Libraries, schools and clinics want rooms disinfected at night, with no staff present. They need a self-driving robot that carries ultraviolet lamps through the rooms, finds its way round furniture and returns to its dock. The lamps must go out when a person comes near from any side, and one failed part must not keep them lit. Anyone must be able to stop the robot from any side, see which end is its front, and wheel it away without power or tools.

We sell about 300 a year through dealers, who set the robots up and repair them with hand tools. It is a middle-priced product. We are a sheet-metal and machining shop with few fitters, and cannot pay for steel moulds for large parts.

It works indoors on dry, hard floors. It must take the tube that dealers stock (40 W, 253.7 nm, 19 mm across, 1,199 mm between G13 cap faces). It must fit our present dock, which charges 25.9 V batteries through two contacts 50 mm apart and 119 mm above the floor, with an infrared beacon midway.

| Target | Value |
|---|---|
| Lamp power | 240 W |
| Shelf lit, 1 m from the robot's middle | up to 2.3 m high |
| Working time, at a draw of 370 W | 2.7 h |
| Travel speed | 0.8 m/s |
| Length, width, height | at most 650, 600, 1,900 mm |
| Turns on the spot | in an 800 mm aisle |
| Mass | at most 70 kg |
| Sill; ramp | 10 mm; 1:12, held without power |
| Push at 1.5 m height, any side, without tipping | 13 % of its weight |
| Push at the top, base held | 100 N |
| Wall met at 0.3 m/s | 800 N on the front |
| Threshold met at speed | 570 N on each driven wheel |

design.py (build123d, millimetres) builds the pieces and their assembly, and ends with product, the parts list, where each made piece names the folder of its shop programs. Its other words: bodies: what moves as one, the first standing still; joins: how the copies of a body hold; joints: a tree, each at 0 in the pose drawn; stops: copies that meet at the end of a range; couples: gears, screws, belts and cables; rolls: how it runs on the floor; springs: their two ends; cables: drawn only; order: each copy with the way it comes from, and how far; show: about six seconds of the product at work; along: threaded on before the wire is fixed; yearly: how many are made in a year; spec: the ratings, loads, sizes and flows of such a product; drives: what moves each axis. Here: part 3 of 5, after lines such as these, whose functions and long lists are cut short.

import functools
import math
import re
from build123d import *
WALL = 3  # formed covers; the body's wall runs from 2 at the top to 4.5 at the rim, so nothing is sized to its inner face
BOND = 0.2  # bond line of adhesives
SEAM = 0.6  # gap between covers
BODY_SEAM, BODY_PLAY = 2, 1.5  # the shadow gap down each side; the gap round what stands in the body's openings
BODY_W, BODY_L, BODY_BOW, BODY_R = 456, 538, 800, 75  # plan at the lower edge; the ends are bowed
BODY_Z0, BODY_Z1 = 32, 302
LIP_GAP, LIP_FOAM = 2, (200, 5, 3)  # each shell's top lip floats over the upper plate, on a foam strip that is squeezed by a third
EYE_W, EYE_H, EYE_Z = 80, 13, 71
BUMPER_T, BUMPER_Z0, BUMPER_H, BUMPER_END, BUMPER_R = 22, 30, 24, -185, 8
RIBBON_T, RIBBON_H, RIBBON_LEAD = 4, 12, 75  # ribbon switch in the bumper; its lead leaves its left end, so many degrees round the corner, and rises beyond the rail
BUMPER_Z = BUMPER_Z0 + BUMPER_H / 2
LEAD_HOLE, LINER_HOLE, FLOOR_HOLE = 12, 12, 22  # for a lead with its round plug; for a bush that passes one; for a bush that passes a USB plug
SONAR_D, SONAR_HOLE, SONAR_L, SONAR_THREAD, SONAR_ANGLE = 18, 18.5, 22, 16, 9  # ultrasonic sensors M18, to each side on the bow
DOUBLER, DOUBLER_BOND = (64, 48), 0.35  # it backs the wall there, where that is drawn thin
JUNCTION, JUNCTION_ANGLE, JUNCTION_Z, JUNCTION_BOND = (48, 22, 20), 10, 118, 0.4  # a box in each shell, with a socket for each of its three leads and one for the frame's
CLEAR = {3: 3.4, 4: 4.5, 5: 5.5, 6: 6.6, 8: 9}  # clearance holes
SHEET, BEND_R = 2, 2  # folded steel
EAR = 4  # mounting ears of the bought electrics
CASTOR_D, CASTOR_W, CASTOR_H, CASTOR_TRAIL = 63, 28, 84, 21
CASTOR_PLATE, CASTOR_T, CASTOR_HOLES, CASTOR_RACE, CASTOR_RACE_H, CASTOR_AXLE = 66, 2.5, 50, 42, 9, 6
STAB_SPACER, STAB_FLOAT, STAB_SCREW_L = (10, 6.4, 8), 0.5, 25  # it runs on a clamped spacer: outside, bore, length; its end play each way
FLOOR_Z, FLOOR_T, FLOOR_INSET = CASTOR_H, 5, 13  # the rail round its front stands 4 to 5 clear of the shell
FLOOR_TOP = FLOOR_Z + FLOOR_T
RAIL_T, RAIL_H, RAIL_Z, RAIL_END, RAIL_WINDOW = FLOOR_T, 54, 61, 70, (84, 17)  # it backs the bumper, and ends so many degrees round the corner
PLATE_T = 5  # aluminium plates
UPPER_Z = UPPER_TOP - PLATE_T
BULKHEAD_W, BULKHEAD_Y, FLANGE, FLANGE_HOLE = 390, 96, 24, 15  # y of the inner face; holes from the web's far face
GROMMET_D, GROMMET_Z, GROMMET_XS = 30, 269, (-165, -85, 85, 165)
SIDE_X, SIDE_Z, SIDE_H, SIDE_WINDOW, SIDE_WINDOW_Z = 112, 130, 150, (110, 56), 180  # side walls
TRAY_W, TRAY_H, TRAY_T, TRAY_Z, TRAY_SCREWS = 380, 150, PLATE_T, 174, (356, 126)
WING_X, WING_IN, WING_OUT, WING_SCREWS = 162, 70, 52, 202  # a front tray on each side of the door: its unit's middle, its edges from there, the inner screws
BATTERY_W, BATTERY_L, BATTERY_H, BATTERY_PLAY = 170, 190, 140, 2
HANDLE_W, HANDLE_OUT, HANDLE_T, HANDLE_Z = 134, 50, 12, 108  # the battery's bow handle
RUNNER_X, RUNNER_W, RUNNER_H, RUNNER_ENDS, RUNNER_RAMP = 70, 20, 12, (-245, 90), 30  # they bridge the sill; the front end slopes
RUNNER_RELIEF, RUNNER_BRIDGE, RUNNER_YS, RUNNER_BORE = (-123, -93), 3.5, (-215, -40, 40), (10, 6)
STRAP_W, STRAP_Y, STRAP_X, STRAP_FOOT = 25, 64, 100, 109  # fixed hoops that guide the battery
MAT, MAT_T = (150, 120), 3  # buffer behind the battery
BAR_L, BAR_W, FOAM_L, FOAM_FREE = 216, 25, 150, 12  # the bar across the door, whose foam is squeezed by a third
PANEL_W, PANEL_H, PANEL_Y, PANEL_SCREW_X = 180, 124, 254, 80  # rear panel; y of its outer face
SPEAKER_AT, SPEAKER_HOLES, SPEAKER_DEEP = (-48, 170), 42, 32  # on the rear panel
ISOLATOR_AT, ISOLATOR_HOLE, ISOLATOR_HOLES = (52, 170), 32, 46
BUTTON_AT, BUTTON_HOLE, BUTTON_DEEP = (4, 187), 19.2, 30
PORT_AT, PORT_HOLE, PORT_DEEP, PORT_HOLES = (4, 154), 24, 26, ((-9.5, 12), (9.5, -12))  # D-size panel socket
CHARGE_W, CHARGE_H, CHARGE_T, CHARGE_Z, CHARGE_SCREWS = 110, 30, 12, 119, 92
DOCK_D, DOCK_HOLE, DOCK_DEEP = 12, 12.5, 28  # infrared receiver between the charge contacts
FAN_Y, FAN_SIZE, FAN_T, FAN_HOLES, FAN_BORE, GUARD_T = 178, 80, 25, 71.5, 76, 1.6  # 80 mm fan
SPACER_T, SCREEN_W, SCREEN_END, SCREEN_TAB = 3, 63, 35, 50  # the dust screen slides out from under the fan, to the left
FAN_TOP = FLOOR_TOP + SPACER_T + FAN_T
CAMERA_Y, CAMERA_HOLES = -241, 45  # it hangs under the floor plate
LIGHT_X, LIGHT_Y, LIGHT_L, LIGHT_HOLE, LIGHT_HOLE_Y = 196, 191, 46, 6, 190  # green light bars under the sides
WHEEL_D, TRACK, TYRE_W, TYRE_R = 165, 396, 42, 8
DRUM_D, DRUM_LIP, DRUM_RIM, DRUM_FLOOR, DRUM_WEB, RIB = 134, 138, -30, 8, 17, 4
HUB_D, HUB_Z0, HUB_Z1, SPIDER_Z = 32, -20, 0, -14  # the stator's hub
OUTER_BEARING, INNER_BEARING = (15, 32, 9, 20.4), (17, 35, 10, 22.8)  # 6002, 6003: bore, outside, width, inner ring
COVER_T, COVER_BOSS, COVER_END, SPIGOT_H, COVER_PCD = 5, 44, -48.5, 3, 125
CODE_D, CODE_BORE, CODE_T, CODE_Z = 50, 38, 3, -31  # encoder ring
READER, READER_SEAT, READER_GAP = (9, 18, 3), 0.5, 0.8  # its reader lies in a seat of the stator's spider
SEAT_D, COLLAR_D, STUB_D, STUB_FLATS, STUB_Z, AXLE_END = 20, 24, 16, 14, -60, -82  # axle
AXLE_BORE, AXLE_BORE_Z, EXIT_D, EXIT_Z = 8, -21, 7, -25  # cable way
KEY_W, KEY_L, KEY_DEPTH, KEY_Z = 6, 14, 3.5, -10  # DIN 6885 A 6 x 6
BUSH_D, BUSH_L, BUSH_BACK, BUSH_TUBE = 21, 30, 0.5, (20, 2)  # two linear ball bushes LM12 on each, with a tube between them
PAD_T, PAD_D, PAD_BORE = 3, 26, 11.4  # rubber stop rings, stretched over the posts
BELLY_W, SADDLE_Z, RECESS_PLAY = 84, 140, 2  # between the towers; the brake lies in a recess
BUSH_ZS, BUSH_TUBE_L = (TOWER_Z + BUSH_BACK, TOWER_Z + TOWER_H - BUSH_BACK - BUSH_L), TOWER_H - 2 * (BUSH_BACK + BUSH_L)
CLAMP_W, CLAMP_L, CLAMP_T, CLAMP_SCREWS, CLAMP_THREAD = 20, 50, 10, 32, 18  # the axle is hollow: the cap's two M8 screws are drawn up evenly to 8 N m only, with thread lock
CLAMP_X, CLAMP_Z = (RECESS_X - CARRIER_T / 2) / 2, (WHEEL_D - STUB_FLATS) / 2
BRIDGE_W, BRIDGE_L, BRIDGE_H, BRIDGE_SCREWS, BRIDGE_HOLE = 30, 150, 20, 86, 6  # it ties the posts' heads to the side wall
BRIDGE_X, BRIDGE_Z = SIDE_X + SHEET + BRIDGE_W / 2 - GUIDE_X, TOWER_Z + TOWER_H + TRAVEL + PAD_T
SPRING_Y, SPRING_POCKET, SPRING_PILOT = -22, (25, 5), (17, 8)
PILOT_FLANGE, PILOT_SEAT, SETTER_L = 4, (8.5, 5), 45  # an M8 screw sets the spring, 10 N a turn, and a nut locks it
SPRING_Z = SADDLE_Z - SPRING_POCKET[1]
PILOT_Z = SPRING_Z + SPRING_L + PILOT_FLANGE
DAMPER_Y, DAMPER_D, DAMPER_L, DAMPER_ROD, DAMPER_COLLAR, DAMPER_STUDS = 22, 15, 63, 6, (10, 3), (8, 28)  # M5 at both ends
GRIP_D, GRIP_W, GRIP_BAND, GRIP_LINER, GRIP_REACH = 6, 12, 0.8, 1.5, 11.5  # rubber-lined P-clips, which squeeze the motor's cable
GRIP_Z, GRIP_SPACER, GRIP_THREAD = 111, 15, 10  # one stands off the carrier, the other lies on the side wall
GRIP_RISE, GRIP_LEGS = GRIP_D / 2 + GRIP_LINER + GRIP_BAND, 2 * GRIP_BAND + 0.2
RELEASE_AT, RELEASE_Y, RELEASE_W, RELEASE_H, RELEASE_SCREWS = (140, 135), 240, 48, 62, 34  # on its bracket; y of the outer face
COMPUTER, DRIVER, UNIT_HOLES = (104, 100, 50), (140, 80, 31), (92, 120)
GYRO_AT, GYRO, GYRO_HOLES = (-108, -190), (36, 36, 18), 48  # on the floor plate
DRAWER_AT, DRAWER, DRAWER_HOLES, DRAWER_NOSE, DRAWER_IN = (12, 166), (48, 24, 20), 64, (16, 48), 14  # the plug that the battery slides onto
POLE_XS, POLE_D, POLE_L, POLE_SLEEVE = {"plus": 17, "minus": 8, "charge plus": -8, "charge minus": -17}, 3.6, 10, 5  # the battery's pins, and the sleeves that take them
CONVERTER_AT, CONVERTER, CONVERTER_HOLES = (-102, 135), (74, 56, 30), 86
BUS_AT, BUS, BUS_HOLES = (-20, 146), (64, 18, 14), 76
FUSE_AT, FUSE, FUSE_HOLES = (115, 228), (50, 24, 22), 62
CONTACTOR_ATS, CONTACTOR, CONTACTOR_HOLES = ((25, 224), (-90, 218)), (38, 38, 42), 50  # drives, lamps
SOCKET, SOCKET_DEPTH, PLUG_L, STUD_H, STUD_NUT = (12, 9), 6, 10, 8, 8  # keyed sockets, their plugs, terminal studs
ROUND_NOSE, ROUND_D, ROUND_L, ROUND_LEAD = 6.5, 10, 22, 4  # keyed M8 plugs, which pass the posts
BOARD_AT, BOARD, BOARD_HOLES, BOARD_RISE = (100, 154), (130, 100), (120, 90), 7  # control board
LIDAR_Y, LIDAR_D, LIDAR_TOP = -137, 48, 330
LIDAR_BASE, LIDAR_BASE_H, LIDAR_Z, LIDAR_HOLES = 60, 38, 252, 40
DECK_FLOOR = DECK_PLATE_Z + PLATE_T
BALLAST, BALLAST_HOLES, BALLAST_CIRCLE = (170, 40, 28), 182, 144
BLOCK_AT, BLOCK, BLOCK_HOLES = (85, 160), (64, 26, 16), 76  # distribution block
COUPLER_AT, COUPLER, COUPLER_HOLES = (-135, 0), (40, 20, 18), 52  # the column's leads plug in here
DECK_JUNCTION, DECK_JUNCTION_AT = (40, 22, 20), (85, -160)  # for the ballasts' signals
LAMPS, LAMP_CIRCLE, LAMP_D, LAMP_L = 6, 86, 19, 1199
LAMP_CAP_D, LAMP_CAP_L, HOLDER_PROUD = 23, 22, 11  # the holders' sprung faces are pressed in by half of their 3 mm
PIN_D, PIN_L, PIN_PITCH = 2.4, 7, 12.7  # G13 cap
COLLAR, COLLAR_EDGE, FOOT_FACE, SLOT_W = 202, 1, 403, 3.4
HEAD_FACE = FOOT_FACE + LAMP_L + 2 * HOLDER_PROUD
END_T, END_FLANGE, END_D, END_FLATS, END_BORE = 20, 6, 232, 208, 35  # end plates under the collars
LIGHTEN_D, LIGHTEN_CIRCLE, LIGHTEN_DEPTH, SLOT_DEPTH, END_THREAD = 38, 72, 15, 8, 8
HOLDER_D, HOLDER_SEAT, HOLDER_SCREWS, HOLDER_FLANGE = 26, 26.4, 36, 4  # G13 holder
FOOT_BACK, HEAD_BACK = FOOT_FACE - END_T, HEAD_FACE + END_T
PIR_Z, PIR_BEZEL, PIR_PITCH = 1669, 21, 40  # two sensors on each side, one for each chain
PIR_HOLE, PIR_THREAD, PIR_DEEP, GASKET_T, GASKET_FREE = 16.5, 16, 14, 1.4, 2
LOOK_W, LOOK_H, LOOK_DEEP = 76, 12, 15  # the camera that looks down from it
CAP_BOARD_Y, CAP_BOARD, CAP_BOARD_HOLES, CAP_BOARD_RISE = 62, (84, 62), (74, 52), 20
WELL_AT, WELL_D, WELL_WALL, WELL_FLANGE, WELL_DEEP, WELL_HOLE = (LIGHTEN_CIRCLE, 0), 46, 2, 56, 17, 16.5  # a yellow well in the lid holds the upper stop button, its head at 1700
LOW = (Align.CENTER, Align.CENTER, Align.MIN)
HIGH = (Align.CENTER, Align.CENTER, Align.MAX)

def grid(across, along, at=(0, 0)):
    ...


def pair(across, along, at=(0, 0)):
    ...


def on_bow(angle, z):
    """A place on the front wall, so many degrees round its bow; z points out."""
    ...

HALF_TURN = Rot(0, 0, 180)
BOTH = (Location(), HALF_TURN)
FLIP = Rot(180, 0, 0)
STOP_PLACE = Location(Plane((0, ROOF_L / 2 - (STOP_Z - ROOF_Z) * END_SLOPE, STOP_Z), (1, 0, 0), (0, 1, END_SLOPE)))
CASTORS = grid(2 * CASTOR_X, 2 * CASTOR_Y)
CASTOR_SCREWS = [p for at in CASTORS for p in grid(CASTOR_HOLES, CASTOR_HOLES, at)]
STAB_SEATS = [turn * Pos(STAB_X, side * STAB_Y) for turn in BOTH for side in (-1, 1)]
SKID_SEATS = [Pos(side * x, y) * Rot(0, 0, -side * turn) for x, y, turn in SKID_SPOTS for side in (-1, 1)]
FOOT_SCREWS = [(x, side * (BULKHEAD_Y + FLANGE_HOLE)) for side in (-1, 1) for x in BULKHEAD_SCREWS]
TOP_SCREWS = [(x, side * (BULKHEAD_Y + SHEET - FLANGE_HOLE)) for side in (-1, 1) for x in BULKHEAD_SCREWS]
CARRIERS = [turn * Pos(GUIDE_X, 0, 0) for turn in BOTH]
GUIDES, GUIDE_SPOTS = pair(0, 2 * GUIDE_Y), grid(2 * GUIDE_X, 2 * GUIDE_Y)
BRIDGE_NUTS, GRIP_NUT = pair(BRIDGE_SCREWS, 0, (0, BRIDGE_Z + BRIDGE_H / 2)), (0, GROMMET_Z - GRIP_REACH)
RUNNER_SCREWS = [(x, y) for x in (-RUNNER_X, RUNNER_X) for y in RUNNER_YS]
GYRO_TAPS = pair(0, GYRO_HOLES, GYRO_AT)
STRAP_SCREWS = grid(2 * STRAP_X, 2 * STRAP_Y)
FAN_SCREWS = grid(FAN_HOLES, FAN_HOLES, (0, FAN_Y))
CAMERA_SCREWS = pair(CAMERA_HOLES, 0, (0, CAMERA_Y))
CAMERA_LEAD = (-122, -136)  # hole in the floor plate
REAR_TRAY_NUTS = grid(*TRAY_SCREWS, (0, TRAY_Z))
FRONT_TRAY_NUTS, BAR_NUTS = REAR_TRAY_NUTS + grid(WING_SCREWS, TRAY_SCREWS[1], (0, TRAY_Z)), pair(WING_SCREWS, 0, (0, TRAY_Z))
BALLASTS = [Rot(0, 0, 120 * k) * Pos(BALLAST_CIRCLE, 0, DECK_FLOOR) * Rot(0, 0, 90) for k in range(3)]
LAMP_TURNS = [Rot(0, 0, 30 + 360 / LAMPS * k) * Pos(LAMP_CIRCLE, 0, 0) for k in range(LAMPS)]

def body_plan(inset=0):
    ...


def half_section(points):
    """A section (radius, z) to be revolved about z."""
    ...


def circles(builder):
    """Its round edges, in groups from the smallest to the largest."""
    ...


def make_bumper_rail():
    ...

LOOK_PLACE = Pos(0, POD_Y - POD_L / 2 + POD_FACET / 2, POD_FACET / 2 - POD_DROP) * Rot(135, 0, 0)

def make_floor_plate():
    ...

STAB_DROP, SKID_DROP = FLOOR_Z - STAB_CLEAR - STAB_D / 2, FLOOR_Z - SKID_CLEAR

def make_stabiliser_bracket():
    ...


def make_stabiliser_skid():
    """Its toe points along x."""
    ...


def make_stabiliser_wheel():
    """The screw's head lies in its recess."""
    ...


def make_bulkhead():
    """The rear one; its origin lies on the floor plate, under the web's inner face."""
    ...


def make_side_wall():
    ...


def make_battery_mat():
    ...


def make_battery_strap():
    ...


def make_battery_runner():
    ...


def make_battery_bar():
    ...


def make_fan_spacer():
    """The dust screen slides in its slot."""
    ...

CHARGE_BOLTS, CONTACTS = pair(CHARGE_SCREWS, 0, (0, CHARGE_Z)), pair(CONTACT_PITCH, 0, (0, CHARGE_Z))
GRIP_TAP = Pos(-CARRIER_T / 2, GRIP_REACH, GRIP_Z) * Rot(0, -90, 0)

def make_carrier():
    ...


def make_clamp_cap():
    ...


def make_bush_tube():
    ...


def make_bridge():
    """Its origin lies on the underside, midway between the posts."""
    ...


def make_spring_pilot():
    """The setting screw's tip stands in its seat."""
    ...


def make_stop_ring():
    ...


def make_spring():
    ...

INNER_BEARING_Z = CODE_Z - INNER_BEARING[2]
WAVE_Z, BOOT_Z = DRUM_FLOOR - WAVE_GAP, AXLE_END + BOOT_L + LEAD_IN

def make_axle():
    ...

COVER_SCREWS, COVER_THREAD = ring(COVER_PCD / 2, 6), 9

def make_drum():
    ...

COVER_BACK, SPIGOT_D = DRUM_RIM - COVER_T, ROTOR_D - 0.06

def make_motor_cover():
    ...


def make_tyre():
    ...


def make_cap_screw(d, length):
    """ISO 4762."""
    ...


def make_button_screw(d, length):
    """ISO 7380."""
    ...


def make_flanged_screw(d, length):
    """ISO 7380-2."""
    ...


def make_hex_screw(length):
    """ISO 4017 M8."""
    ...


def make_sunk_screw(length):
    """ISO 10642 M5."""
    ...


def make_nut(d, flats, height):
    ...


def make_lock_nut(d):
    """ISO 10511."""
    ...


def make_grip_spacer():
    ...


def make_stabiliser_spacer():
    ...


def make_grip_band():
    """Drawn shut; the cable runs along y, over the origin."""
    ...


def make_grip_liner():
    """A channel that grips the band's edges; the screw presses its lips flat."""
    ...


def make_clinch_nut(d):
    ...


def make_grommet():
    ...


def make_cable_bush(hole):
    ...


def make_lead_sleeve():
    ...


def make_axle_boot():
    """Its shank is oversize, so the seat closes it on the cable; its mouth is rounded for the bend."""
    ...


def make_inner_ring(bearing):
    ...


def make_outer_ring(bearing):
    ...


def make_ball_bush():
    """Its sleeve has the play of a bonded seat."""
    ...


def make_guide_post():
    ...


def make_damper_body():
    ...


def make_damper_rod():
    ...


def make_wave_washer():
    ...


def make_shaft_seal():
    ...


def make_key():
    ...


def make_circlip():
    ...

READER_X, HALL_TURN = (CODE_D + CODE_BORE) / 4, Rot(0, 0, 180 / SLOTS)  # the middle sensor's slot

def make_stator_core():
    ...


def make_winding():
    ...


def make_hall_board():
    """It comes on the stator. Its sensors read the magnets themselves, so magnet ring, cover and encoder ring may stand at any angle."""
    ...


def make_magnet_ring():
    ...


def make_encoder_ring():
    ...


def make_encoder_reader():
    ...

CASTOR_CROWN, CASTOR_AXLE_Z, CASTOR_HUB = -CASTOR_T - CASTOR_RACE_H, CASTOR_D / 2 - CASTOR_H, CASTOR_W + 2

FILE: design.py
def make_castor_plate():
    with BuildPart() as plate:
        with BuildSketch():
            RectangleRounded(CASTOR_PLATE, CASTOR_PLATE, 6)
            with GridLocations(CASTOR_HOLES, CASTOR_HOLES, 2, 2):
                Circle(CLEAR[6] / 2, mode=Mode.SUBTRACT)
        extrude(amount=-CASTOR_T)
        rivet = CASTOR_CROWN - CASTOR_T - 0.1
        race = -CASTOR_T - CASTOR_RACE_H / 2 + 0.1
        revolve(half_section([(0, -CASTOR_T), (15, -CASTOR_T), (19, race), (4, race), (4, rivet), (6, rivet), (4, rivet - 2), (0, rivet - 2)]), Axis.Z)  # upper race and king pin
    return plate.part


def make_castor_fork():
    with BuildPart() as fork:
        with BuildSketch(Plane.YZ):
            with Locations((0, CASTOR_CROWN - CASTOR_H)):
                RectangleRounded(CASTOR_HUB + 2 * CASTOR_T, 2 * CASTOR_H, 2 * CASTOR_T)
                RectangleRounded(CASTOR_HUB, 2 * CASTOR_H - 2 * CASTOR_T, CASTOR_T, mode=Mode.SUBTRACT)
        extrude(amount=CASTOR_D, both=True)
        with BuildSketch(Plane.XZ) as side:
            Polygon((CASTOR_RACE / 2, CASTOR_CROWN + 9), (-CASTOR_RACE / 2, CASTOR_CROWN + 9), (-CASTOR_TRAIL - 9, CASTOR_AXLE_Z - 9), (6 - CASTOR_TRAIL, CASTOR_AXLE_Z - 9), (CASTOR_RACE / 2, CASTOR_CROWN - 9), align=None)
            fillet(side.vertices().group_by(Axis.Y)[0], 7)
        extrude(amount=CASTOR_D, both=True, mode=Mode.INTERSECT)
        with Locations((0, 0, CASTOR_CROWN)):  # lower race
            Cone(CASTOR_RACE / 2, 19, CASTOR_RACE_H / 2, align=LOW)
            Hole(4.05, CASTOR_RACE_H)
        with Locations(Pos(-CASTOR_TRAIL, 0, CASTOR_AXLE_Z) * Rot(90, 0, 0)):
            Cylinder(CASTOR_AXLE / 2, CASTOR_HUB + 2 * CASTOR_T)
            with Locations(*[(0, 0, side * (CASTOR_HUB / 2 + CASTOR_T + 1)) for side in (-1, 1)]):
                Cylinder(5, 2)  # the axle's riveted ends
    return fork.part


def make_castor_wheel():
    with BuildPart() as wheel:
        Cylinder(CASTOR_D / 2, CASTOR_W)
        fillet(wheel.edges().filter_by(GeomType.CIRCLE), 4)
        with Locations((0, 0, CASTOR_W / 2), (0, 0, -CASTOR_W / 2)):
            Hole(CASTOR_D / 2 - 8, 8)
        Cylinder(8, CASTOR_HUB - 0.4)
        Hole(CASTOR_AXLE / 2 + 0.05)
    return wheel.part

# Bought: electrics


SIDEWAYS, FRONTWAYS = Rot(-90, 0, 0), Rot(90, 0, 0)  # z turned to +y and to -y
EYE_NOSE, LENSES = 13.5, (-26, -8, 26)  # two lenses and a projector
DEPTH_CAMERA = (90, 25, 2 * (FLOOR_Z - EYE_Z))
COMPUTER_PORTS = {
    **{name: Pos(x, COMPUTER[1] / 2, 15) * SIDEWAYS for name, x in (("supply", -36), ("cap camera", -12), ("board", 12), ("driver", 36))},
    **{name: Pos(x, COMPUTER[1] / 2, 33) * SIDEWAYS for name, x in (("gyroscope", -36), ("speaker", -12), ("service", 12), ("lidar", 36))},
    "camera": Pos(CAMERA_LEAD[0] + WING_X, -COMPUTER[1] / 2, 33) * FRONTWAYS,
}
DRIVER_PORTS = {
    **{name: Pos(56, y, DRIVER[2]) for name, y in (("left motor", 27), ("right motor", 9), ("minus", -9), ("plus", -27))},
    **{name: Pos(36, y, DRIVER[2]) for name, y in (("computer", 27), ("right brake", -9), ("left brake", -27))},
}
CONVERTER_PORTS = {name: Pos(x, y, CONVERTER[2]) for name, x, y in (("plus", -24, 16), ("minus", 0, 16), ("switch", 24, 16), ("board", 24, -16), ("computer", 0, -16))}
BALLAST_PORTS = [*(Pos(x, BALLAST[1] / 2, 14) * SIDEWAYS for x in (-56, -12, 12, 56)), *(Pos(x, -BALLAST[1] / 2, 14) * FRONTWAYS for x in (12, -12))]  # four lamp ends, the supply and the signals
COIL_LEAD, GYRO_PORT = Pos(0, -10, CONTACTOR[2]), Pos(0, 0, GYRO[2])
LIDAR_PORT, CAMERA_PORT = Pos(0, -LIDAR_BASE / 2, 16) * FRONTWAYS, Pos(32, DEPTH_CAMERA[1] / 2, DEPTH_CAMERA[2] / 2) * SIDEWAYS
BUS_STUDS, BLOCK_STUDS = [Pos(x, 0, BUS[2]) for x in (-24, -8, 8, 24)], [Pos(x, 0, BLOCK[2]) for x in (8, 24)]  # the block's plus and minus come in on its studs
BLOCK_PORTS = [Pos(x, -BLOCK[1] / 2, 8) * FRONTWAYS for x in (20, -20, 0)]  # a two-pole socket for each ballast, behind a fuse of its own
FUSE_STUDS, CONTACTOR_STUDS = [Pos(x, 0, FUSE[2]) for x in (16, -16)], [Pos(x, 8, CONTACTOR[2]) for x in (10, -10)]  # in and out
DRAWER_LEADS = {name: Pos(x, 0, DRAWER[2]) for name, x in {**POLE_XS, "data": 0}.items()}  # crimped to its contacts
DRAWER_TIP = -TRAY_T - MAT_T - DRAWER_IN
JUNCTION_PORT, JUNCTION_SOCKETS = Pos(0, JUNCTION[1] / 2, 13) * SIDEWAYS, [Pos(x, 0, JUNCTION[2]) for x in (-15, 0, 15)]
DECK_JUNCTION_LEADS = [Pos(x, 0, DECK_JUNCTION[2]) for x in (-15, 5, 15)]
BARRELS = {"link": Pos(10, 0, 11), "camera": Pos(-10, 0, 11)}  # in the deck coupler
BARREL_PORTS = {end: turn * Pos(0, 0, COUPLER[1] / 2) for end, turn in (("below", SIDEWAYS), ("above", FRONTWAYS))}
ISOLATOR_STUDS = [Pos(0, y, -32) * FLIP for y in (-14, 14)]


@functools.cache
def socket(grip=0):
    """The room of a keyed socket whose mouth lies on z = 0."""
    with BuildPart() as room:
        Box(SOCKET[0] + grip, SOCKET[1] + grip, SOCKET_DEPTH, align=HIGH)
        with Locations((0, SOCKET[1] / 2, 0)):
            Box(4, 3, SOCKET_DEPTH, align=HIGH)
    return room.part


@functools.cache
def round_socket(grip=0):
    """The room of a keyed M8 socket whose mouth lies on z = 0."""
    with BuildPart() as room:
        Cylinder((ROUND_NOSE + grip) / 2, SOCKET_DEPTH, align=HIGH)
        with Locations((0, ROUND_NOSE / 2, 0)):
            Box(1.5, 1.5, SOCKET_DEPTH, align=HIGH)
    return room.part


@functools.cache
def stud():
    """An M5 terminal with its ring lugs and nut."""
    with BuildPart() as terminal:
        Cylinder(STUD_NUT / 2, STUD_H - 2, align=LOW)
        with BuildSketch(Plane.XY.offset(2)):
            RegularPolygon(STUD_NUT / 2 + 0.1, 6, major_radius=False)
        extrude(amount=STUD_H - 4)
        Cylinder(2.5, STUD_H, align=LOW)
    return terminal.part


def make_plug():
    with BuildPart() as plug:
        Box(SOCKET[0] + 2, SOCKET[1] + 2, PLUG_L, align=LOW)
        chamfer(plug.edges().group_by(Axis.Z)[-1], 1.5)
        add(socket(grip=0.05))
    return plug.part


def make_round_plug():
    with BuildPart() as plug:
        Cylinder(ROUND_D / 2, ROUND_L, align=LOW)
        chamfer(plug.edges().sort_by(Axis.Z)[-1], 2)
        add(round_socket(grip=0.05))
        with Locations((0, 0, ROUND_L)):
            Hole(ROUND_LEAD / 2, ROUND_L - PLUG_L)  # it is moulded round its lead
    return plug.part


def eared_box(size, holes, ports=(), studs=()):
    """A housing on z = 0 with two ears along x."""
    with BuildPart() as box:
        with BuildSketch():
            RectangleRounded(size[0], size[1], 3)
        extrude(amount=size[2])
        chamfer(box.edges().group_by(Axis.Z)[-1], 1)
        with BuildSketch():
            SlotOverall(holes + 12, 12)
            with Locations(*pair(holes, 0)):
                Circle(CLEAR[4] / 2, mode=Mode.SUBTRACT)
        extrude(amount=EAR)
        for place in ports:
            add(place * socket(), mode=Mode.SUBTRACT)
        for place in studs:
            add(place * stud())
    return box.part


def flanged_box(size, holes, ports, bare=0):
    """A finned housing on a base plate; a length at one end may be bare of fins."""
    with BuildPart() as box:
        with BuildSketch():
            RectangleRounded(size[0], holes[1] + 12, 4)
            with GridLocations(*holes, 2, 2):
                Circle(CLEAR[4] / 2, mode=Mode.SUBTRACT)
        extrude(amount=EAR)
        Box(*size, align=LOW)
        with Locations((-bare / 2, 0, size[2])), GridLocations(8, 0, (size[0] - bare) // 8 - 1, 1):
            Box(4, size[1], 6, align=HIGH, mode=Mode.SUBTRACT)
        with Locations(*ports):
            add(socket(), mode=Mode.SUBTRACT)
    return box.part


def make_computer():
    with BuildPart() as computer:
        add(flanged_box(COMPUTER, UNIT_HOLES, COMPUTER_PORTS.values()))
        with Locations((-40, -30, COMPUTER[2] - 6)):
            Cylinder(4.5, 56, align=LOW)  # Wi-Fi aerial
    return computer.part


def make_servo_driver():
    return flanged_box(DRIVER, UNIT_HOLES[::-1], DRIVER_PORTS.values(), bare=44)


def make_converter():
    return eared_box(CONVERTER, CONVERTER_HOLES, CONVERTER_PORTS.values())


def make_bus_bar():
    return eared_box(BUS, BUS_HOLES, studs=BUS_STUDS)


def make_fuse_holder():
    with BuildPart() as holder:
        add(eared_box(FUSE, FUSE_HOLES, studs=FUSE_STUDS))
        with Locations((0, 0, FUSE[2])):
            Box(16, 12, 6, align=LOW)  # the MIDI fuse link
    return holder.part


def make_contactor():
    return eared_box(CONTACTOR, CONTACTOR_HOLES, studs=CONTACTOR_STUDS)


def make_ballast():
    return eared_box(BALLAST, BALLAST_HOLES, BALLAST_PORTS)


def make_distribution_block():
    with BuildPart() as block:
        add(eared_box(BLOCK, BLOCK_HOLES, BLOCK_PORTS, BLOCK_STUDS))
        with Locations((-16, 0, BLOCK[2])), GridLocations(9, 0, len(BLOCK_PORTS), 1):
            Box(4, 11, 8, align=LOW)  # the blade fuses
    return block.part


def make_deck_coupler():
    with BuildPart() as coupler:
        add(eared_box(COUPLER, COUPLER_HOLES))
        with Locations(*[place * SIDEWAYS for place in BARRELS.values()]):
            Hole(ROUND_D / 2)
    return coupler.part


def make_coupler_barrel():
    with BuildPart() as barrel:
        Cylinder(ROUND_D / 2, COUPLER[1], rotation=(90, 0, 0))
        with Locations(*BARREL_PORTS.values()):
            add(round_socket(), mode=Mode.SUBTRACT)
    return barrel.part


def make_junction_box(size, sockets):
    with BuildPart() as box:
        with BuildSketch():
            RectangleRounded(*size[:2], 3)
        extrude(amount=size[2])
        chamfer(box.edges().group_by(Axis.Z)[-1], 1)
        with Locations(*sockets):
            add(round_socket(), mode=Mode.SUBTRACT)
    return box.part


def make_lip_foam():
    with BuildPart() as foam:
        Box(*LIP_FOAM, align=LOW)
    return foam.part


def make_gyroscope():
    return eared_box(GYRO, GYRO_HOLES, [GYRO_PORT])


def make_battery():
    with BuildPart() as battery:
        Box(BATTERY_W, BATTERY_L, BATTERY_H, align=LOW)
        fillet(battery.edges(), 4)
        with BuildSketch(Plane((0, -BATTERY_L / 2, HANDLE_Z))):
            RectangleRounded(HANDLE_W, 2 * HANDLE_OUT, HANDLE_T + 6)
            RectangleRounded(HANDLE_W - 2 * HANDLE_T, 2 * (HANDLE_OUT - HANDLE_T), 6, mode=Mode.SUBTRACT)
        extrude(amount=HANDLE_T / 2, both=True)
        with Locations(Pos(-DRAWER_AT[0], BATTERY_L / 2 - DRAWER_IN - 1, DRAWER_AT[1] - FLOOR_TOP - RUNNER_H) * SIDEWAYS):  # its pins lie deep in this socket
            Box(DRAWER_NOSE[0] + 0.4, DRAWER_NOSE[1] + 0.4, DRAWER_IN + 1, align=LOW, mode=Mode.SUBTRACT)
            with Locations(*[(0, x) for x in POLE_XS.values()]):
                Cylinder(POLE_D / 2, POLE_L, align=LOW)
    return battery.part


def make_battery_plug():
    """Its nose floats, and finds the battery's socket by its bevel."""
    with BuildPart() as plug:
        Box(*DRAWER_NOSE[::-1], -DRAWER_TIP, align=HIGH)
        chamfer(plug.edges().group_by(Axis.Z)[0], 2 * BATTERY_PLAY)
        add(eared_box(DRAWER, DRAWER_HOLES))
        with Locations(*[(x, 0) for x in POLE_XS.values()]):
            Hole(POLE_SLEEVE / 2)
    return plug.part


def make_plug_contact():
    with BuildPart() as contact:
        Cylinder(POLE_SLEEVE / 2, DRAWER[2] - DRAWER_TIP, align=LOW)
        Hole(POLE_D / 2, POLE_L)
        chamfer(circles(contact)[0].sort_by(Axis.Z)[0], 0.4)
    return contact.part


def make_bar_foam():
    with BuildPart() as foam:
        Box(FOAM_L, BAR_W, FOAM_FREE, align=HIGH)
    return foam.part


def make_dock_receiver():
    with BuildPart() as receiver:
        Cylinder(DOCK_D / 2 + 2, 1.5, align=LOW)
        chamfer(receiver.edges().sort_by(Axis.Z)[-1], 0.8)
        Cylinder(DOCK_D / 2, DOCK_DEEP, align=HIGH)
    return receiver.part


def make_lidar():
    with BuildPart() as lidar:
        Box(LIDAR_BASE, LIDAR_BASE, LIDAR_BASE_H, align=LOW)
        fillet(lidar.edges().filter_by(Axis.Z), 6)
        top, step = LIDAR_TOP - LIDAR_Z, BODY_Z1 + 8 - LIDAR_Z
        revolve(half_section([(0, LIDAR_BASE_H), (LIDAR_D / 2, LIDAR_BASE_H), (LIDAR_D / 2, step), (LIDAR_D / 2 - 1, step), (LIDAR_D / 2 - 3, top), (0, top)]), Axis.Z)
        fillet(lidar.edges().group_by(Axis.Z)[-1], 3)
        with Locations(*pair(LIDAR_HOLES, 0)):
            Hole(4 / 2, 10)
        add(LIDAR_PORT * socket(), mode=Mode.SUBTRACT)
    return lidar.part


def make_depth_camera():
    with BuildPart() as camera:
        Box(*DEPTH_CAMERA, align=LOW)
        fillet(camera.edges().filter_by(Axis.Y), 6)
        front = Pos(0, -DEPTH_CAMERA[1] / 2, DEPTH_CAMERA[2] / 2) * FRONTWAYS
        with BuildSketch(Plane(front)):  # its black face stands in the shell's opening
            SlotOverall(EYE_W - 2 * BODY_PLAY, EYE_H - 2 * BODY_PLAY)
        extrude(amount=EYE_NOSE)
        with Locations(*[front * Pos(x, 0, EYE_NOSE) for x in LENSES]):
            Hole(3.5, 0.6)
        with Locations(*pair(CAMERA_HOLES, 0)):
            Hole(4 / 2, 8)
        add(CAMERA_PORT * socket(), mode=Mode.SUBTRACT)
    return camera.part


def make_cap_camera():
    with BuildPart() as camera:
        with BuildSketch():
            SlotOverall(LOOK_W, LOOK_H)
        extrude(amount=-LOOK_DEEP)
        with Locations(*[(x, 0) for x in LENSES]):
            Hole(3.5, 0.6)
    return camera.part


def make_sonar():
    with BuildPart() as sonar:
        r = SONAR_D / 2
        housing = [(r - 2, 1), (r + 1.5, 1), (r + 2, 0), (r, 0), (r, -SONAR_THREAD)]  # flange and thread
        revolve(half_section([(0, 0.6), (r - 2, 0.6), *housing, (5, -SONAR_THREAD), (5, -SONAR_L), (0, -SONAR_L)]), Axis.Z)
    return sonar.part


def make_person_sensor():
    with BuildPart() as sensor:
        with Locations((0, 0, GASKET_T)):
            Cylinder(PIR_BEZEL / 2, 1, align=LOW)
        Cylinder(PIR_THREAD / 2, GASKET_T, align=LOW)
        with Locations((0, 0, -3)):
            Sphere(PIR_THREAD / 2 - 0.5)  # Fresnel dome
        Cylinder(PIR_THREAD / 2, PIR_DEEP, align=HIGH)
    return sensor.part


def make_sensor_gasket():
    with BuildPart() as gasket:
        with Locations((0, 0, GASKET_T)):
            Cylinder(PIR_BEZEL / 2, GASKET_FREE, align=HIGH)  # the sensor's nut squeezes it
        Hole(PIR_THREAD / 2)
    return gasket.part


def make_ribbon_switch():
    with BuildPart() as ribbon:
        with BuildSketch(Plane.XY.offset(BUMPER_Z)):
            add(body_plan(-BOND - RIBBON_T + 0.05))
            add(body_plan(0.05), mode=Mode.SUBTRACT)
        extrude(amount=RIBBON_H / 2 - BOND, both=True)
        split(bisect_by=Plane.XZ.offset(10 - BUMPER_END))
    return ribbon.part


def make_light_bar():
    with BuildPart() as bar:
        Box(10, LIGHT_L, 6, align=HIGH)
        fillet(bar.edges().filter_by(Axis.Y).group_by(Axis.Z)[0], 3)
    return bar.part


def make_fan_frame():
    """Air flows toward -z."""
    with BuildPart() as frame:
        with BuildSketch(Plane.XY, Plane.XY.offset(FAN_T - 4)):
            RectangleRounded(FAN_SIZE, FAN_SIZE, 4)
        extrude(amount=4)
        Cylinder(FAN_SIZE / 2 - 0.2, FAN_T, align=LOW)
        with GridLocations(FAN_HOLES, FAN_HOLES, 2, 2):
            Cylinder(3.6, FAN_T, align=LOW)
            Hole(CLEAR[4] / 2)
        Hole(FAN_BORE / 2)
        with BuildSketch():
            Circle(17.5)
            with PolarLocations(0, 2, angular_range=180):
                Rectangle(FAN_BORE + 1, 4)
        extrude(amount=3)
    return frame.part


def make_fan_rotor():
    with BuildPart() as rotor:
        with Locations((0, 0, 3)):
            Cylinder(17.5, FAN_T - 4, align=LOW)
        with Locations((0, 0, FAN_T / 2 + 1)), PolarLocations(26, 7):
            Box(20, 20, 1.2, rotation=(45, 0, 0))
    return rotor.part


def make_fan_guard():
    with BuildPart() as guard:
        with BuildSketch():
            for radius in range(FAN_BORE // 2, 0, -7):
                Circle(radius + GUARD_T / 2)
                Circle(radius - GUARD_T / 2, mode=Mode.SUBTRACT)
            for angle in (45, 135):
                Rectangle(FAN_HOLES * math.sqrt(2), GUARD_T, rotation=angle)
        extrude(amount=GUARD_T)
        with GridLocations(FAN_HOLES, FAN_HOLES, 2, 2):
            Cylinder(CLEAR[4] / 2 + GUARD_T, 2 * GUARD_T, align=LOW)  # eyes of two turns
            Hole(CLEAR[4] / 2)
    return guard.part


def make_dust_screen():
    with BuildPart() as screen:
        with BuildSketch():
            with Locations((-SCREEN_END, 0)):
                RectangleRounded(SCREEN_END + SCREEN_TAB, SCREEN_W - SEAM, 3, align=(Align.MIN, Align.CENTER))
            with GridLocations(9.5, 9.5, 7, 6):
                Rectangle(8, 8, mode=Mode.SUBTRACT)  # the mesh
        extrude(amount=SPACER_T - 0.4)
        with Locations((SCREEN_TAB - 3, 0)):
            Box(3, 24, 12, align=LOW)  # grip
    return screen.part


def make_speaker():
    with BuildPart() as speaker:
        with BuildSketch():
            RectangleRounded(52, 52, 5)
            with GridLocations(SPEAKER_HOLES, SPEAKER_HOLES, 2, 2):
                Circle(CLEAR[3] / 2, mode=Mode.SUBTRACT)
        extrude(amount=-4)
        revolve(half_section([(0, -4), (24, -4), (17, -18), (20, -18), (20, -SPEAKER_DEEP), (0, -SPEAKER_DEEP)]), Axis.Z)
        Cone(7, 22, 12, align=HIGH, mode=Mode.SUBTRACT)
    return speaker.part


def make_isolator():
    with BuildPart() as switch:
        with BuildSketch():
            RectangleRounded(46, 56, 6)
        extrude(amount=-32)
        Cylinder(ISOLATOR_HOLE / 2 - 1, 5, align=LOW)
        with BuildSketch():
            SlotOverall(ISOLATOR_HOLE - 3, 8, rotation=90)
        extrude(amount=14)
        with Locations(*pair(0, ISOLATOR_HOLES)):
            Hole(4 / 2, 10)
        with Locations(*ISOLATOR_STUDS):
            add(stud())
    return switch.part


def make_service_port():
    with BuildPart() as port:
        with BuildSketch():
            RectangleRounded(26, 31, 3.5)
        extrude(amount=-6)
        with Locations((0, 0, SHEET)):
            Cylinder(PORT_HOLE / 2 - 0.2, PORT_DEEP + SHEET, align=HIGH)
            add(socket(), mode=Mode.SUBTRACT)
        with Locations(*PORT_HOLES):
            Hole(3 / 2)
    return port.part


def make_power_button():
    with BuildPart() as button:
        Cylinder(11, 2, align=LOW)
        chamfer(button.edges().sort_by(Axis.Z)[-1], 0.8)
        Cylinder(7.2, 2.4, align=LOW)
        Cylinder(9.5, 16, align=HIGH)
        Cylinder(8.5, BUTTON_DEEP, align=HIGH)
    return button.part


STOP_SIZES = {  # for the panel's hole: collar, its height, the head's top and height, travel, barrel, depth, panel, nut, a contact block
    22: {"collar": 29.5, "collar_h": 11, "rise": 39, "head_h": 19, "travel": 5, "barrel": 13, "deep": 47, "panel": 2 * WALL + DOUBLER_BOND, "nut": 6, "block": (10, 38)},
    16: {"collar": 20, "collar_h": 5, "rise": 27, "head_h": 14, "travel": 4, "barrel": 9.5, "deep": 28, "panel": WELL_WALL, "nut": 4, "block": (8.8, 17.8)},
}
STOP_HEAD, STOP_TAG, STOP_TAG_PITCH = 30, (2.8, 0.5, 6), 13.3  # the small button has solder tags


def make_stop_body(d):
    size = STOP_SIZES[d]
    with BuildPart() as body:
        Cylinder(size["collar"] / 2, size["collar_h"], align=LOW)
        fillet(body.edges().group_by(Axis.Z)[-1], 1.2)
        Cylinder(d / 2, size["barrel"], align=HIGH)
        with Locations((0, 0, size["collar_h"])):
            Hole(d / 2 - 1.85, size["travel"] + 1)
    return body.part


def make_stop_head(d):
    size = STOP_SIZES[d]
    with BuildPart() as head:
        with Locations((0, 0, size["rise"])):
            Cylinder(STOP_HEAD / 2, size["head_h"], align=HIGH)
        fillet(head.edges().group_by(Axis.Z)[-1], size["head_h"] // 2)
        with Locations((0, 0, size["collar_h"] - 1)):
            Cylinder(d / 2 - 2, size["rise"] - size["collar_h"], align=LOW)
    return head.part


def make_stop_nut(d):
    size = STOP_SIZES[d]
    with BuildPart() as nut:
        with Locations((0, 0, -size["panel"])):
            Cylinder(size["collar"] / 2, size["nut"], align=HIGH)
        with PolarLocations(size["collar"] / 2, 12):
            Hole(size["collar"] / 20)
        Hole(d / 2)
    return nut.part


def make_stop_contacts(d, tags=False):
    size = STOP_SIZES[d]
    width, length = size["block"]
    with BuildPart() as contacts:
        with Locations((0, 0, -size["barrel"])):
            Box(size["collar"], size["collar"], 6, align=HIGH)
        fillet(contacts.edges().filter_by(Axis.Z), 2)
        with Locations((0, 0, -size["barrel"])), GridLocations(width, 0, 2, 1):
            Box(width - 0.3, length, size["deep"] - size["barrel"], align=HIGH)
        if tags:
            with Locations((0, 0, -size["deep"])), GridLocations(width, STOP_TAG_PITCH, 2, 2):
                Box(*STOP_TAG, align=HIGH)
    return contacts.part


HOLDER_BLOCK = (14, 14, 8)  # its terminals


def make_lamp_holder():
    """G13, rotary lock: the lamp's cap presses the face back over its bevel; the pins come in along x and turn into the groove."""
    with BuildPart() as holder:
        Cylinder(HOLDER_D / 2, END_T + HOLDER_PROUD, align=LOW)
        chamfer(holder.edges().sort_by(Axis.Z)[-1], 2)
        with BuildSketch(Plane.XY.offset(END_T + HOLDER_PROUD)):
            Circle((PIN_PITCH + PIN_D) / 2)
            Circle((PIN_PITCH - PIN_D) / 2, mode=Mode.SUBTRACT)
            with Locations((-PIN_PITCH / 2, 0)):
                Rectangle(HOLDER_D, SLOT_W, align=(Align.MIN, Align.CENTER))
        extrude(amount=-SLOT_DEPTH, mode=Mode.SUBTRACT)
        with BuildSketch():
            SlotOverall(HOLDER_SCREWS + 10, HOLDER_D, rotation=90)
            with Locations(*pair(0, HOLDER_SCREWS)):
                Circle(CLEAR[3] / 2, mode=Mode.SUBTRACT)
        extrude(amount=-HOLDER_FLANGE)
        with Locations((0, 0, -HOLDER_FLANGE)):
            Box(*HOLDER_BLOCK, align=HIGH)
    return holder.part


def make_lamp_tube():
    with BuildPart() as tube:
        Cylinder(LAMP_D / 2, LAMP_L - 2 * LAMP_CAP_L)
    return tube.part


def make_lamp_cap():
    with BuildPart() as cap:
        Cylinder(LAMP_CAP_D / 2, LAMP_CAP_L, align=LOW)
        chamfer(cap.edges().sort_by(Axis.Z)[-1], 1.5)
        with Locations(*pair(0, PIN_PITCH)):
            Cylinder(PIN_D / 2, PIN_L, align=HIGH)
    return cap.part


# Places

SIDES = [turn * Location(Plane((TRACK / 2, 0, WHEEL_D / 2), (0, 1, 0), (1, 0, 0))) for turn in BOTH]  # left and right wheel
BRIDGES = [carrier * Pos(0, 0, BRIDGE_Z) for carrier in CARRIERS]
SIDE_WALLS = [turn * Plane.YZ.offset(SIDE_X).location for turn in BOTH]  # inner faces: y is the height, z points outward
GRIP_TAPS = [carrier * GRIP_TAP for carrier in CARRIERS]
GRIPS = [*(tap * Pos(0, 0, GRIP_SPACER) * Rot(0, 0, 90) for tap in GRIP_TAPS), *(wall * Pos(*GRIP_NUT) * FLIP * Rot(0, 0, 90) for wall in SIDE_WALLS)]
RELEASE_PLACE = Pos(RELEASE_AT[0], RELEASE_Y, RELEASE_AT[1]) * SIDEWAYS
DOUBLER_PLACE = STOP_PLACE * Pos(0, 0, -WALL - DOUBLER_BOND)
BULKHEADS = [turn * Location(Plane((0, -BULKHEAD_Y - SHEET, 0), (1, 0, 0), (0, -1, 0))) for turn in BOTH]  # outer faces, front and rear
FRONT, REAR = [face * Pos(0, 0, TRAY_T) for face in BULKHEADS]
PANEL = HALF_TURN * Location(Plane((0, -PANEL_Y, 0), (1, 0, 0), (0, -1, 0)))
INSIDE_PANEL = PANEL * Pos(0, 0, -SHEET)
FOOT, HEAD = Pos(0, 0, FOOT_BACK), Pos(0, 0, HEAD_BACK) * Rot(0, 180, 0)
HOLDERS = [Pos(0, 0, FOOT_BACK) * turn for turn in LAMP_TURNS] + [Pos(0, 0, HEAD_BACK) * turn * FLIP for turn in LAMP_TURNS]
SWIVELS = [Pos(x, y, FLOOR_Z) * Rot(0, 0, -90) for x, y in CASTORS]
HANGING = Pos(-FLOOR_T / 2, 0, FLOOR_Z) * Plane.YZ.location
STAB_AXLES = [seat * HANGING * Pos(0, -STAB_DROP, FLOOR_T) for seat in STAB_SEATS]  # on the brackets' outer faces; z points outward
COLUMN_Z = (FOOT_FACE + HEAD_FACE) / 2
CONTROL_BOARD = REAR * Pos(*BOARD_AT, BOARD_RISE)
CAP_BOARD_PLACE = Pos(0, CAP_BOARD_Y, HEAD_BACK + CAP_BOARD_RISE)
CAP_CAMERA = Pos(0, 0, HEAD_BACK) * LOOK_PLACE
LIGHTS = grid(2 * LIGHT_X, 2 * LIGHT_Y)
WINGS = [FRONT * Pos(-WING_X, TRAY_Z) * HALF_TURN, FRONT * Pos(WING_X, TRAY_Z)]
COMPUTER_PLACE, DRIVER_PLACE, DRAWER_PLACE = WINGS[0] * HALF_TURN, WINGS[1] * Rot(0, 0, 90), REAR * Pos(*DRAWER_AT) * Rot(0, 0, 90)
CONVERTER_PLACE, BUS_PLACE, FUSE_PLACE = REAR * Pos(*CONVERTER_AT), REAR * Pos(*BUS_AT) * Rot(0, 0, 90), REAR * Pos(*FUSE_AT)
CONTACTORS = [REAR * Pos(*at) for at in CONTACTOR_ATS]
BATTERY_PLACE, ISOLATOR_PLACE, BLOCK_PLACE = Pos(0, 0, FLOOR_TOP + RUNNER_H), INSIDE_PANEL * Pos(*ISOLATOR_AT), Pos(*BLOCK_AT, DECK_FLOOR)
LIDAR_PLACE, CAMERA_PLACE, GYRO_PLACE = Pos(0, LIDAR_Y, LIDAR_Z), Pos(0, CAMERA_Y, FLOOR_Z) * Rot(0, 180, 0), Pos(*GYRO_AT, FLOOR_TOP) * Rot(0, 0, 90)
COUPLER_PLACE, DOCK_PLACE = Pos(*COUPLER_AT, DECK_FLOOR) * Rot(0, 0, 90), PANEL * Pos(0, CHARGE_Z, CHARGE_T)
JUNCTIONS = [turn * on_bow(JUNCTION_ANGLE, JUNCTION_Z) * Pos(0, 0, -WALL - JUNCTION_BOND) * Rot(0, 180, 0) for turn in BOTH]
DECK_JUNCTION_PLACE = Pos(*DECK_JUNCTION_AT, DECK_FLOOR) * Rot(0, 0, -90)
SHELL_LEADS = {"front shell": ("sonar 2", "ribbon", "sonar 1"), "rear shell": ("sonar 4", "stop button", "sonar 3")}  # the sonars' plugs have three poles, the middle ones four
PLUGS = {  # each with the copy that it goes into
    **{f"computer {name}": ("Computer-1", COMPUTER_PLACE * port) for name, port in COMPUTER_PORTS.items()},
    **{f"driver {name}": ("Servo driver-1", DRIVER_PLACE * port) for name, port in DRIVER_PORTS.items()},
    **{f"converter {name}": ("Converter-1", CONVERTER_PLACE * port) for name, port in CONVERTER_PORTS.items()},
    **{f"block {k}": ("Distribution block-1", BLOCK_PLACE * port) for k, port in enumerate(BLOCK_PORTS, 1)},
    "camera": ("Depth camera-1", CAMERA_PLACE * CAMERA_PORT),
    "gyroscope": ("Gyroscope-1", GYRO_PLACE * GYRO_PORT),
    "lidar": ("Lidar-1", LIDAR_PLACE * LIDAR_PORT),
    **{f"ballast {k + 1}.{n + 1}": (f"Ballast-{k + 1}", place * port) for k, place in enumerate(BALLASTS) for n, port in enumerate(BALLAST_PORTS)},
}
ROUND_PLUGS = {
    **{shell: (f"Junction box-{k + 1}", JUNCTIONS[k] * JUNCTION_PORT) for k, shell in enumerate(SHELL_LEADS)},
    **{name: (f"Junction box-{k + 1}", JUNCTIONS[k] * port) for k, names in enumerate(SHELL_LEADS.values()) for name, port in zip(names, JUNCTION_SOCKETS)},
    "ballasts": ("Deck junction box-1", DECK_JUNCTION_PLACE * JUNCTION_PORT),
    **{f"{name} {end}": (f"Coupler barrel-{k}", COUPLER_PLACE * place * port) for k, (name, place) in enumerate(BARRELS.items(), 1) for end, port in BARREL_PORTS.items()},
}


def above(spots, z, on=Location()):
    return [on * Pos(x, y, z) for x, y in spots]


def below(spots, z, on=Location()):
    return [place * FLIP for place in above(spots, z, on)]


def behind(place, depth):
    return place * Pos(0, 0, -depth) * FLIP


def copies(places, piece):
    return [place * piece for place in places]


NUT_H = 4.7  # ISO 4032 M5
CONTACT_LUGS = [place * Rot(0, 0, angle) for place, angle in zip(below(CONTACTS, -NUT_H, PANEL), (200, -20))]  # outward and a little up

if __name__ == "__main__":
    m3x6, m3x10 = make_cap_screw(3, 6), make_cap_screw(3, 10)
    m4x8, m4x10, m6x30 = make_cap_screw(4, 8), make_button_screw(4, 10), make_cap_screw(6, 30)
    m5x8, m5x10, m5x16, sunk = make_cap_screw(5, 8), make_cap_screw(5, 10), make_cap_screw(5, 16), make_sunk_screw(16)
    short_sunk, clinch4, clinch5, nut5 = make_sunk_screw(10), make_clinch_nut(4), make_clinch_nut(5), make_nut(5, 8, NUT_H)
    assembly = Compound(children=[
        Pos(0, 0, FLOOR_Z) * make_floor_plate(),  # Floor plate-1
        Pos(0, FLOOR_INSET - RAIL_T - BODY_L / 2, RAIL_Z) * make_bumper_rail(),  # Bumper rail-1
        *copies(SWIVELS, make_castor_plate()),  # Castor plate
        *copies(SWIVELS, make_castor_fork()),  # Castor fork
        *copies([s * Pos(-CASTOR_TRAIL, 0, CASTOR_AXLE_Z) * Rot(90, 0, 0) for s in SWIVELS], make_castor_wheel()),  # Castor wheel
        *copies(below(CASTOR_SCREWS, FLOOR_Z - CASTOR_T), make_cap_screw(6, 16)),  # Castor screw
        *copies(above(CASTOR_SCREWS, FLOOR_TOP), make_lock_nut(6)),  # Castor nut
        *copies([seat * HANGING for seat in STAB_SEATS], make_stabiliser_bracket()),  # Stabiliser bracket
        *copies([seat * HANGING for seat in SKID_SEATS], make_stabiliser_skid()),  # Stabiliser skid
        *copies(STAB_AXLES, make_stabiliser_spacer()),  # Stabiliser spacer

        *copies([axle * Pos(0, 0, STAB_FLOAT) for axle in STAB_AXLES], make_stabiliser_wheel()),  # Stabiliser wheel
        *copies([axle * Pos(0, 0, STAB_SPACER[2]) for axle in STAB_AXLES], make_flanged_screw(6, STAB_SCREW_L)),  # Stabiliser screw
        *copies([behind(axle, FLOOR_T) for axle in STAB_AXLES], make_lock_nut(6)),  # Stabiliser nut
        *copies(above(LIGHTS, FLOOR_Z), make_light_bar()),  # Green LED bar
        Pos(0, FAN_Y, FLOOR_TOP) * make_fan_spacer(),  # Fan spacer-1
        Pos(0, FAN_Y, FAN_TOP) * FLIP * make_fan_frame(),  # Fan frame-1
        Pos(0, FAN_Y, FAN_TOP) * FLIP * make_fan_rotor(),  # Fan rotor-1
        Pos(0, FAN_Y, FAN_TOP) * make_fan_guard(),  # Finger guard-1
        *copies(above(FAN_SCREWS, FAN_TOP + 2 * GUARD_T), make_cap_screw(4, 40)),  # Fan screw
        Pos(0, FAN_Y, FLOOR_TOP) * make_dust_screen(),  # Dust screen-1
        CAMERA_PLACE * make_depth_camera(),  # Depth camera-1
        *copies(above(CAMERA_SCREWS, FLOOR_TOP), m4x10),  # Camera screw
        Pos(*CAMERA_LEAD, FLOOR_TOP) * make_cable_bush(FLOOR_HOLE),  # Floor bush-1
        GYRO_PLACE * make_gyroscope(),  # Gyroscope-1
        *copies(above(GYRO_TAPS, FLOOR_TOP + EAR), m4x8),  # Gyroscope screw
        *copies(above(pair(2 * RUNNER_X, 0), FLOOR_TOP), make_battery_runner()),  # Battery runner
        *copies(above(RUNNER_SCREWS, FLOOR_TOP + RUNNER_H - RUNNER_BORE[1]), make_button_screw(5, 12)),  # Runner screw
        BULKHEADS[1] * make_battery_mat(),  # Battery mat-1
        BATTERY_PLACE * make_battery(),  # Battery-1
        *copies(above(pair(0, 2 * STRAP_Y), FLOOR_TOP), make_battery_strap()),  # Battery strap
        *copies(above(STRAP_SCREWS, FLOOR_TOP + SHEET), m5x8),  # Strap screw
        FRONT * Pos(0, TRAY_Z) * make_battery_bar(),  # Battery bar-1
        FRONT * Pos(0, TRAY_Z) * make_bar_foam(),  # Bar foam-1
        *copies(above(BAR_NUTS, PLATE_T, FRONT), make_cap_screw(5, 20)),  # Bar screw
        *copies([turn * Pos(0, BULKHEAD_Y, FLOOR_TOP) for turn in BOTH[::-1]], make_bulkhead()),  # Bulkhead
        *copies([turn * Pos(SIDE_X, 0, SIDE_Z + SIDE_H / 2) for turn in BOTH], make_side_wall()),  # Side wall
        *copies(below(TOP_SCREWS, UPPER_Z - SHEET), clinch5),  # Top nut
        *copies([*below(FRONT_TRAY_NUTS + BAR_NUTS, -SHEET, BULKHEADS[0]), *below(REAR_TRAY_NUTS, -SHEET, BULKHEADS[1])], clinch5),  # Tray nut
        *copies([face * Pos(x, GROMMET_Z) for face in BULKHEADS for x in GROMMET_XS], make_grommet()),  # Grommet
        *copies(above(FOOT_SCREWS, FLOOR_TOP + SHEET), m5x8),  # Bulkhead screw
        *copies([p for wall in SIDE_WALLS for p in (*below(BRIDGE_NUTS, 0, wall), *above([GRIP_NUT], SHEET, wall))], clinch5),  # Wall nut
        *copies(CARRIERS, make_carrier()),  # Carrier
        *copies([p for c in CARRIERS for z in BUSH_ZS for p in above(GUIDES, z, c)], make_ball_bush()),  # Ball bush
        *copies([p for c in CARRIERS for p in above(GUIDES, BUSH_ZS[0] + BUSH_L, c)], make_bush_tube()),  # Bush tube
        *copies([p for c in CARRIERS for p in above(GUIDES, FLOOR_TOP, c)], make_guide_post()),  # Guide post
        *copies([p for c in CARRIERS for z in (FLOOR_TOP, BRIDGE_Z - PAD_T) for p in above(GUIDES, z, c)], make_stop_ring()),  # Stop ring
        *copies([p for c in CARRIERS for p in below(GUIDES, FLOOR_Z, c)], make_cap_screw(6, 20)),  # Lower guide screw
        *copies(BRIDGES, make_bridge()),  # Bridge
        *copies([p for b in BRIDGES for p in above(GUIDES, BRIDGE_H, b)], m6x30),  # Upper guide screw
        *copies([p for wall in SIDE_WALLS for p in above(BRIDGE_NUTS, SHEET + BRIDGE_W, wall)], make_cap_screw(5, 35)),  # Bridge screw
        *copies([c * Pos(0, SPRING_Y, SPRING_Z) for c in CARRIERS], make_spring()),  # Spring
        *copies([c * Pos(0, SPRING_Y, PILOT_Z) for c in CARRIERS], make_spring_pilot()),  # Spring pilot
        *copies([c * Pos(0, SPRING_Y, PILOT_Z - PILOT_SEAT[1] + SETTER_L) for c in CARRIERS], make_hex_screw(SETTER_L)),  # Setting screw
        *copies([b * Pos(0, SPRING_Y, BRIDGE_H) for b in BRIDGES], make_nut(8, 13, 4)),  # Setting nut
        *copies([c * Pos(0, DAMPER_Y, SADDLE_Z) for c in CARRIERS], make_damper_body()),  # Damper body
        *copies([b * Pos(0, DAMPER_Y) for b in BRIDGES], make_damper_rod()),  # Damper rod
        *copies([b * Pos(0, DAMPER_Y, BRIDGE_H) for b in BRIDGES], make_lock_nut(5)),  # Damper nut
        *copies([c * Pos(CLAMP_X, 0, CLAMP_Z) for c in CARRIERS], make_clamp_cap()),  # Clamp cap
        *copies([p for c in CARRIERS for p in below(pair(0, CLAMP_SCREWS, (CLAMP_X, 0)), CLAMP_Z - CLAMP_T, c)], make_cap_screw(8, 25)),  # Clamp screw
        *copies(GRIP_TAPS, make_grip_spacer()),  # Clip spacer
        *copies([place * Pos(-GRIP_REACH, 0) for place in GRIPS], make_grip_band()),  # Cable clip
        *copies([place * Pos(-GRIP_REACH, 0) for place in GRIPS], make_grip_liner()),  # Clip liner
        *copies([place * Pos(0, 0, GRIP_LEGS) for place in GRIPS[:2]], make_cap_screw(5, 25)),  # Carrier clip screw
        *copies([place * Pos(0, 0, GRIP_LEGS) for place in GRIPS[2:]], m5x8),  # Wall clip screw
        *copies(SIDES, make_axle()),  # Axle
        *copies([s * Pos(0, KEY_DEPTH - SEAT_D / 2, KEY_Z) * Rot(90, 0, 0) for s in SIDES], make_key()),  # Key
        *copies([s * Pos(0, AXLE_BORE / 2 - 1, EXIT_Z) * SIDEWAYS for s in SIDES], make_lead_sleeve()),  # Lead sleeve
        *copies([s * Pos(0, 0, AXLE_END) for s in SIDES], make_axle_boot()),  # Axle boot
        *copies(SIDES, make_stator_core()),  # Motor stator
        *copies(SIDES, make_winding()),  # Motor winding
        *copies(SIDES, make_hall_board()),  # Hall board
        *copies([s * Pos(0, 0, HUB_Z1) for s in SIDES], make_circlip()),  # Circlip
        *copies([s * Pos(0, 0, WAVE_Z) for s in SIDES], make_wave_washer()),  # Wave washer
        *copies([s * Pos(READER_X, 0, SPIDER_Z + READER_SEAT) for s in SIDES], make_encoder_reader()),  # Encoder reader
        *copies(SIDES, make_drum()),  # Drum
        *copies(SIDES, make_tyre()),  # Tyre
        *copies(SIDES, make_magnet_ring()),  # Motor rotor
        *copies([s * Pos(0, 0, DRUM_FLOOR) for s in SIDES], make_inner_ring(OUTER_BEARING)),  # Drum bearing inner
        *copies([s * Pos(0, 0, DRUM_FLOOR) for s in SIDES], make_outer_ring(OUTER_BEARING)),  # Drum bearing outer
        *copies(SIDES, make_motor_cover()),  # Motor cover
        *copies([s * Pos(0, 0, INNER_BEARING_Z) for s in SIDES], make_inner_ring(INNER_BEARING)),  # Cover bearing inner
        *copies([s * Pos(0, 0, INNER_BEARING_Z) for s in SIDES], make_outer_ring(INNER_BEARING)),  # Cover bearing outer
        *copies([s * Pos(0, 0, COVER_END) for s in SIDES], make_shaft_seal()),  # Shaft seal
        *copies([s * Pos(0, 0, CODE_Z) for s in SIDES], make_encoder_ring()),  # Encoder ring
        *copies([p for s in SIDES for p in below(COVER_SCREWS, COVER_BACK, s)], make_cap_screw(4, 12)),  # Cover screw
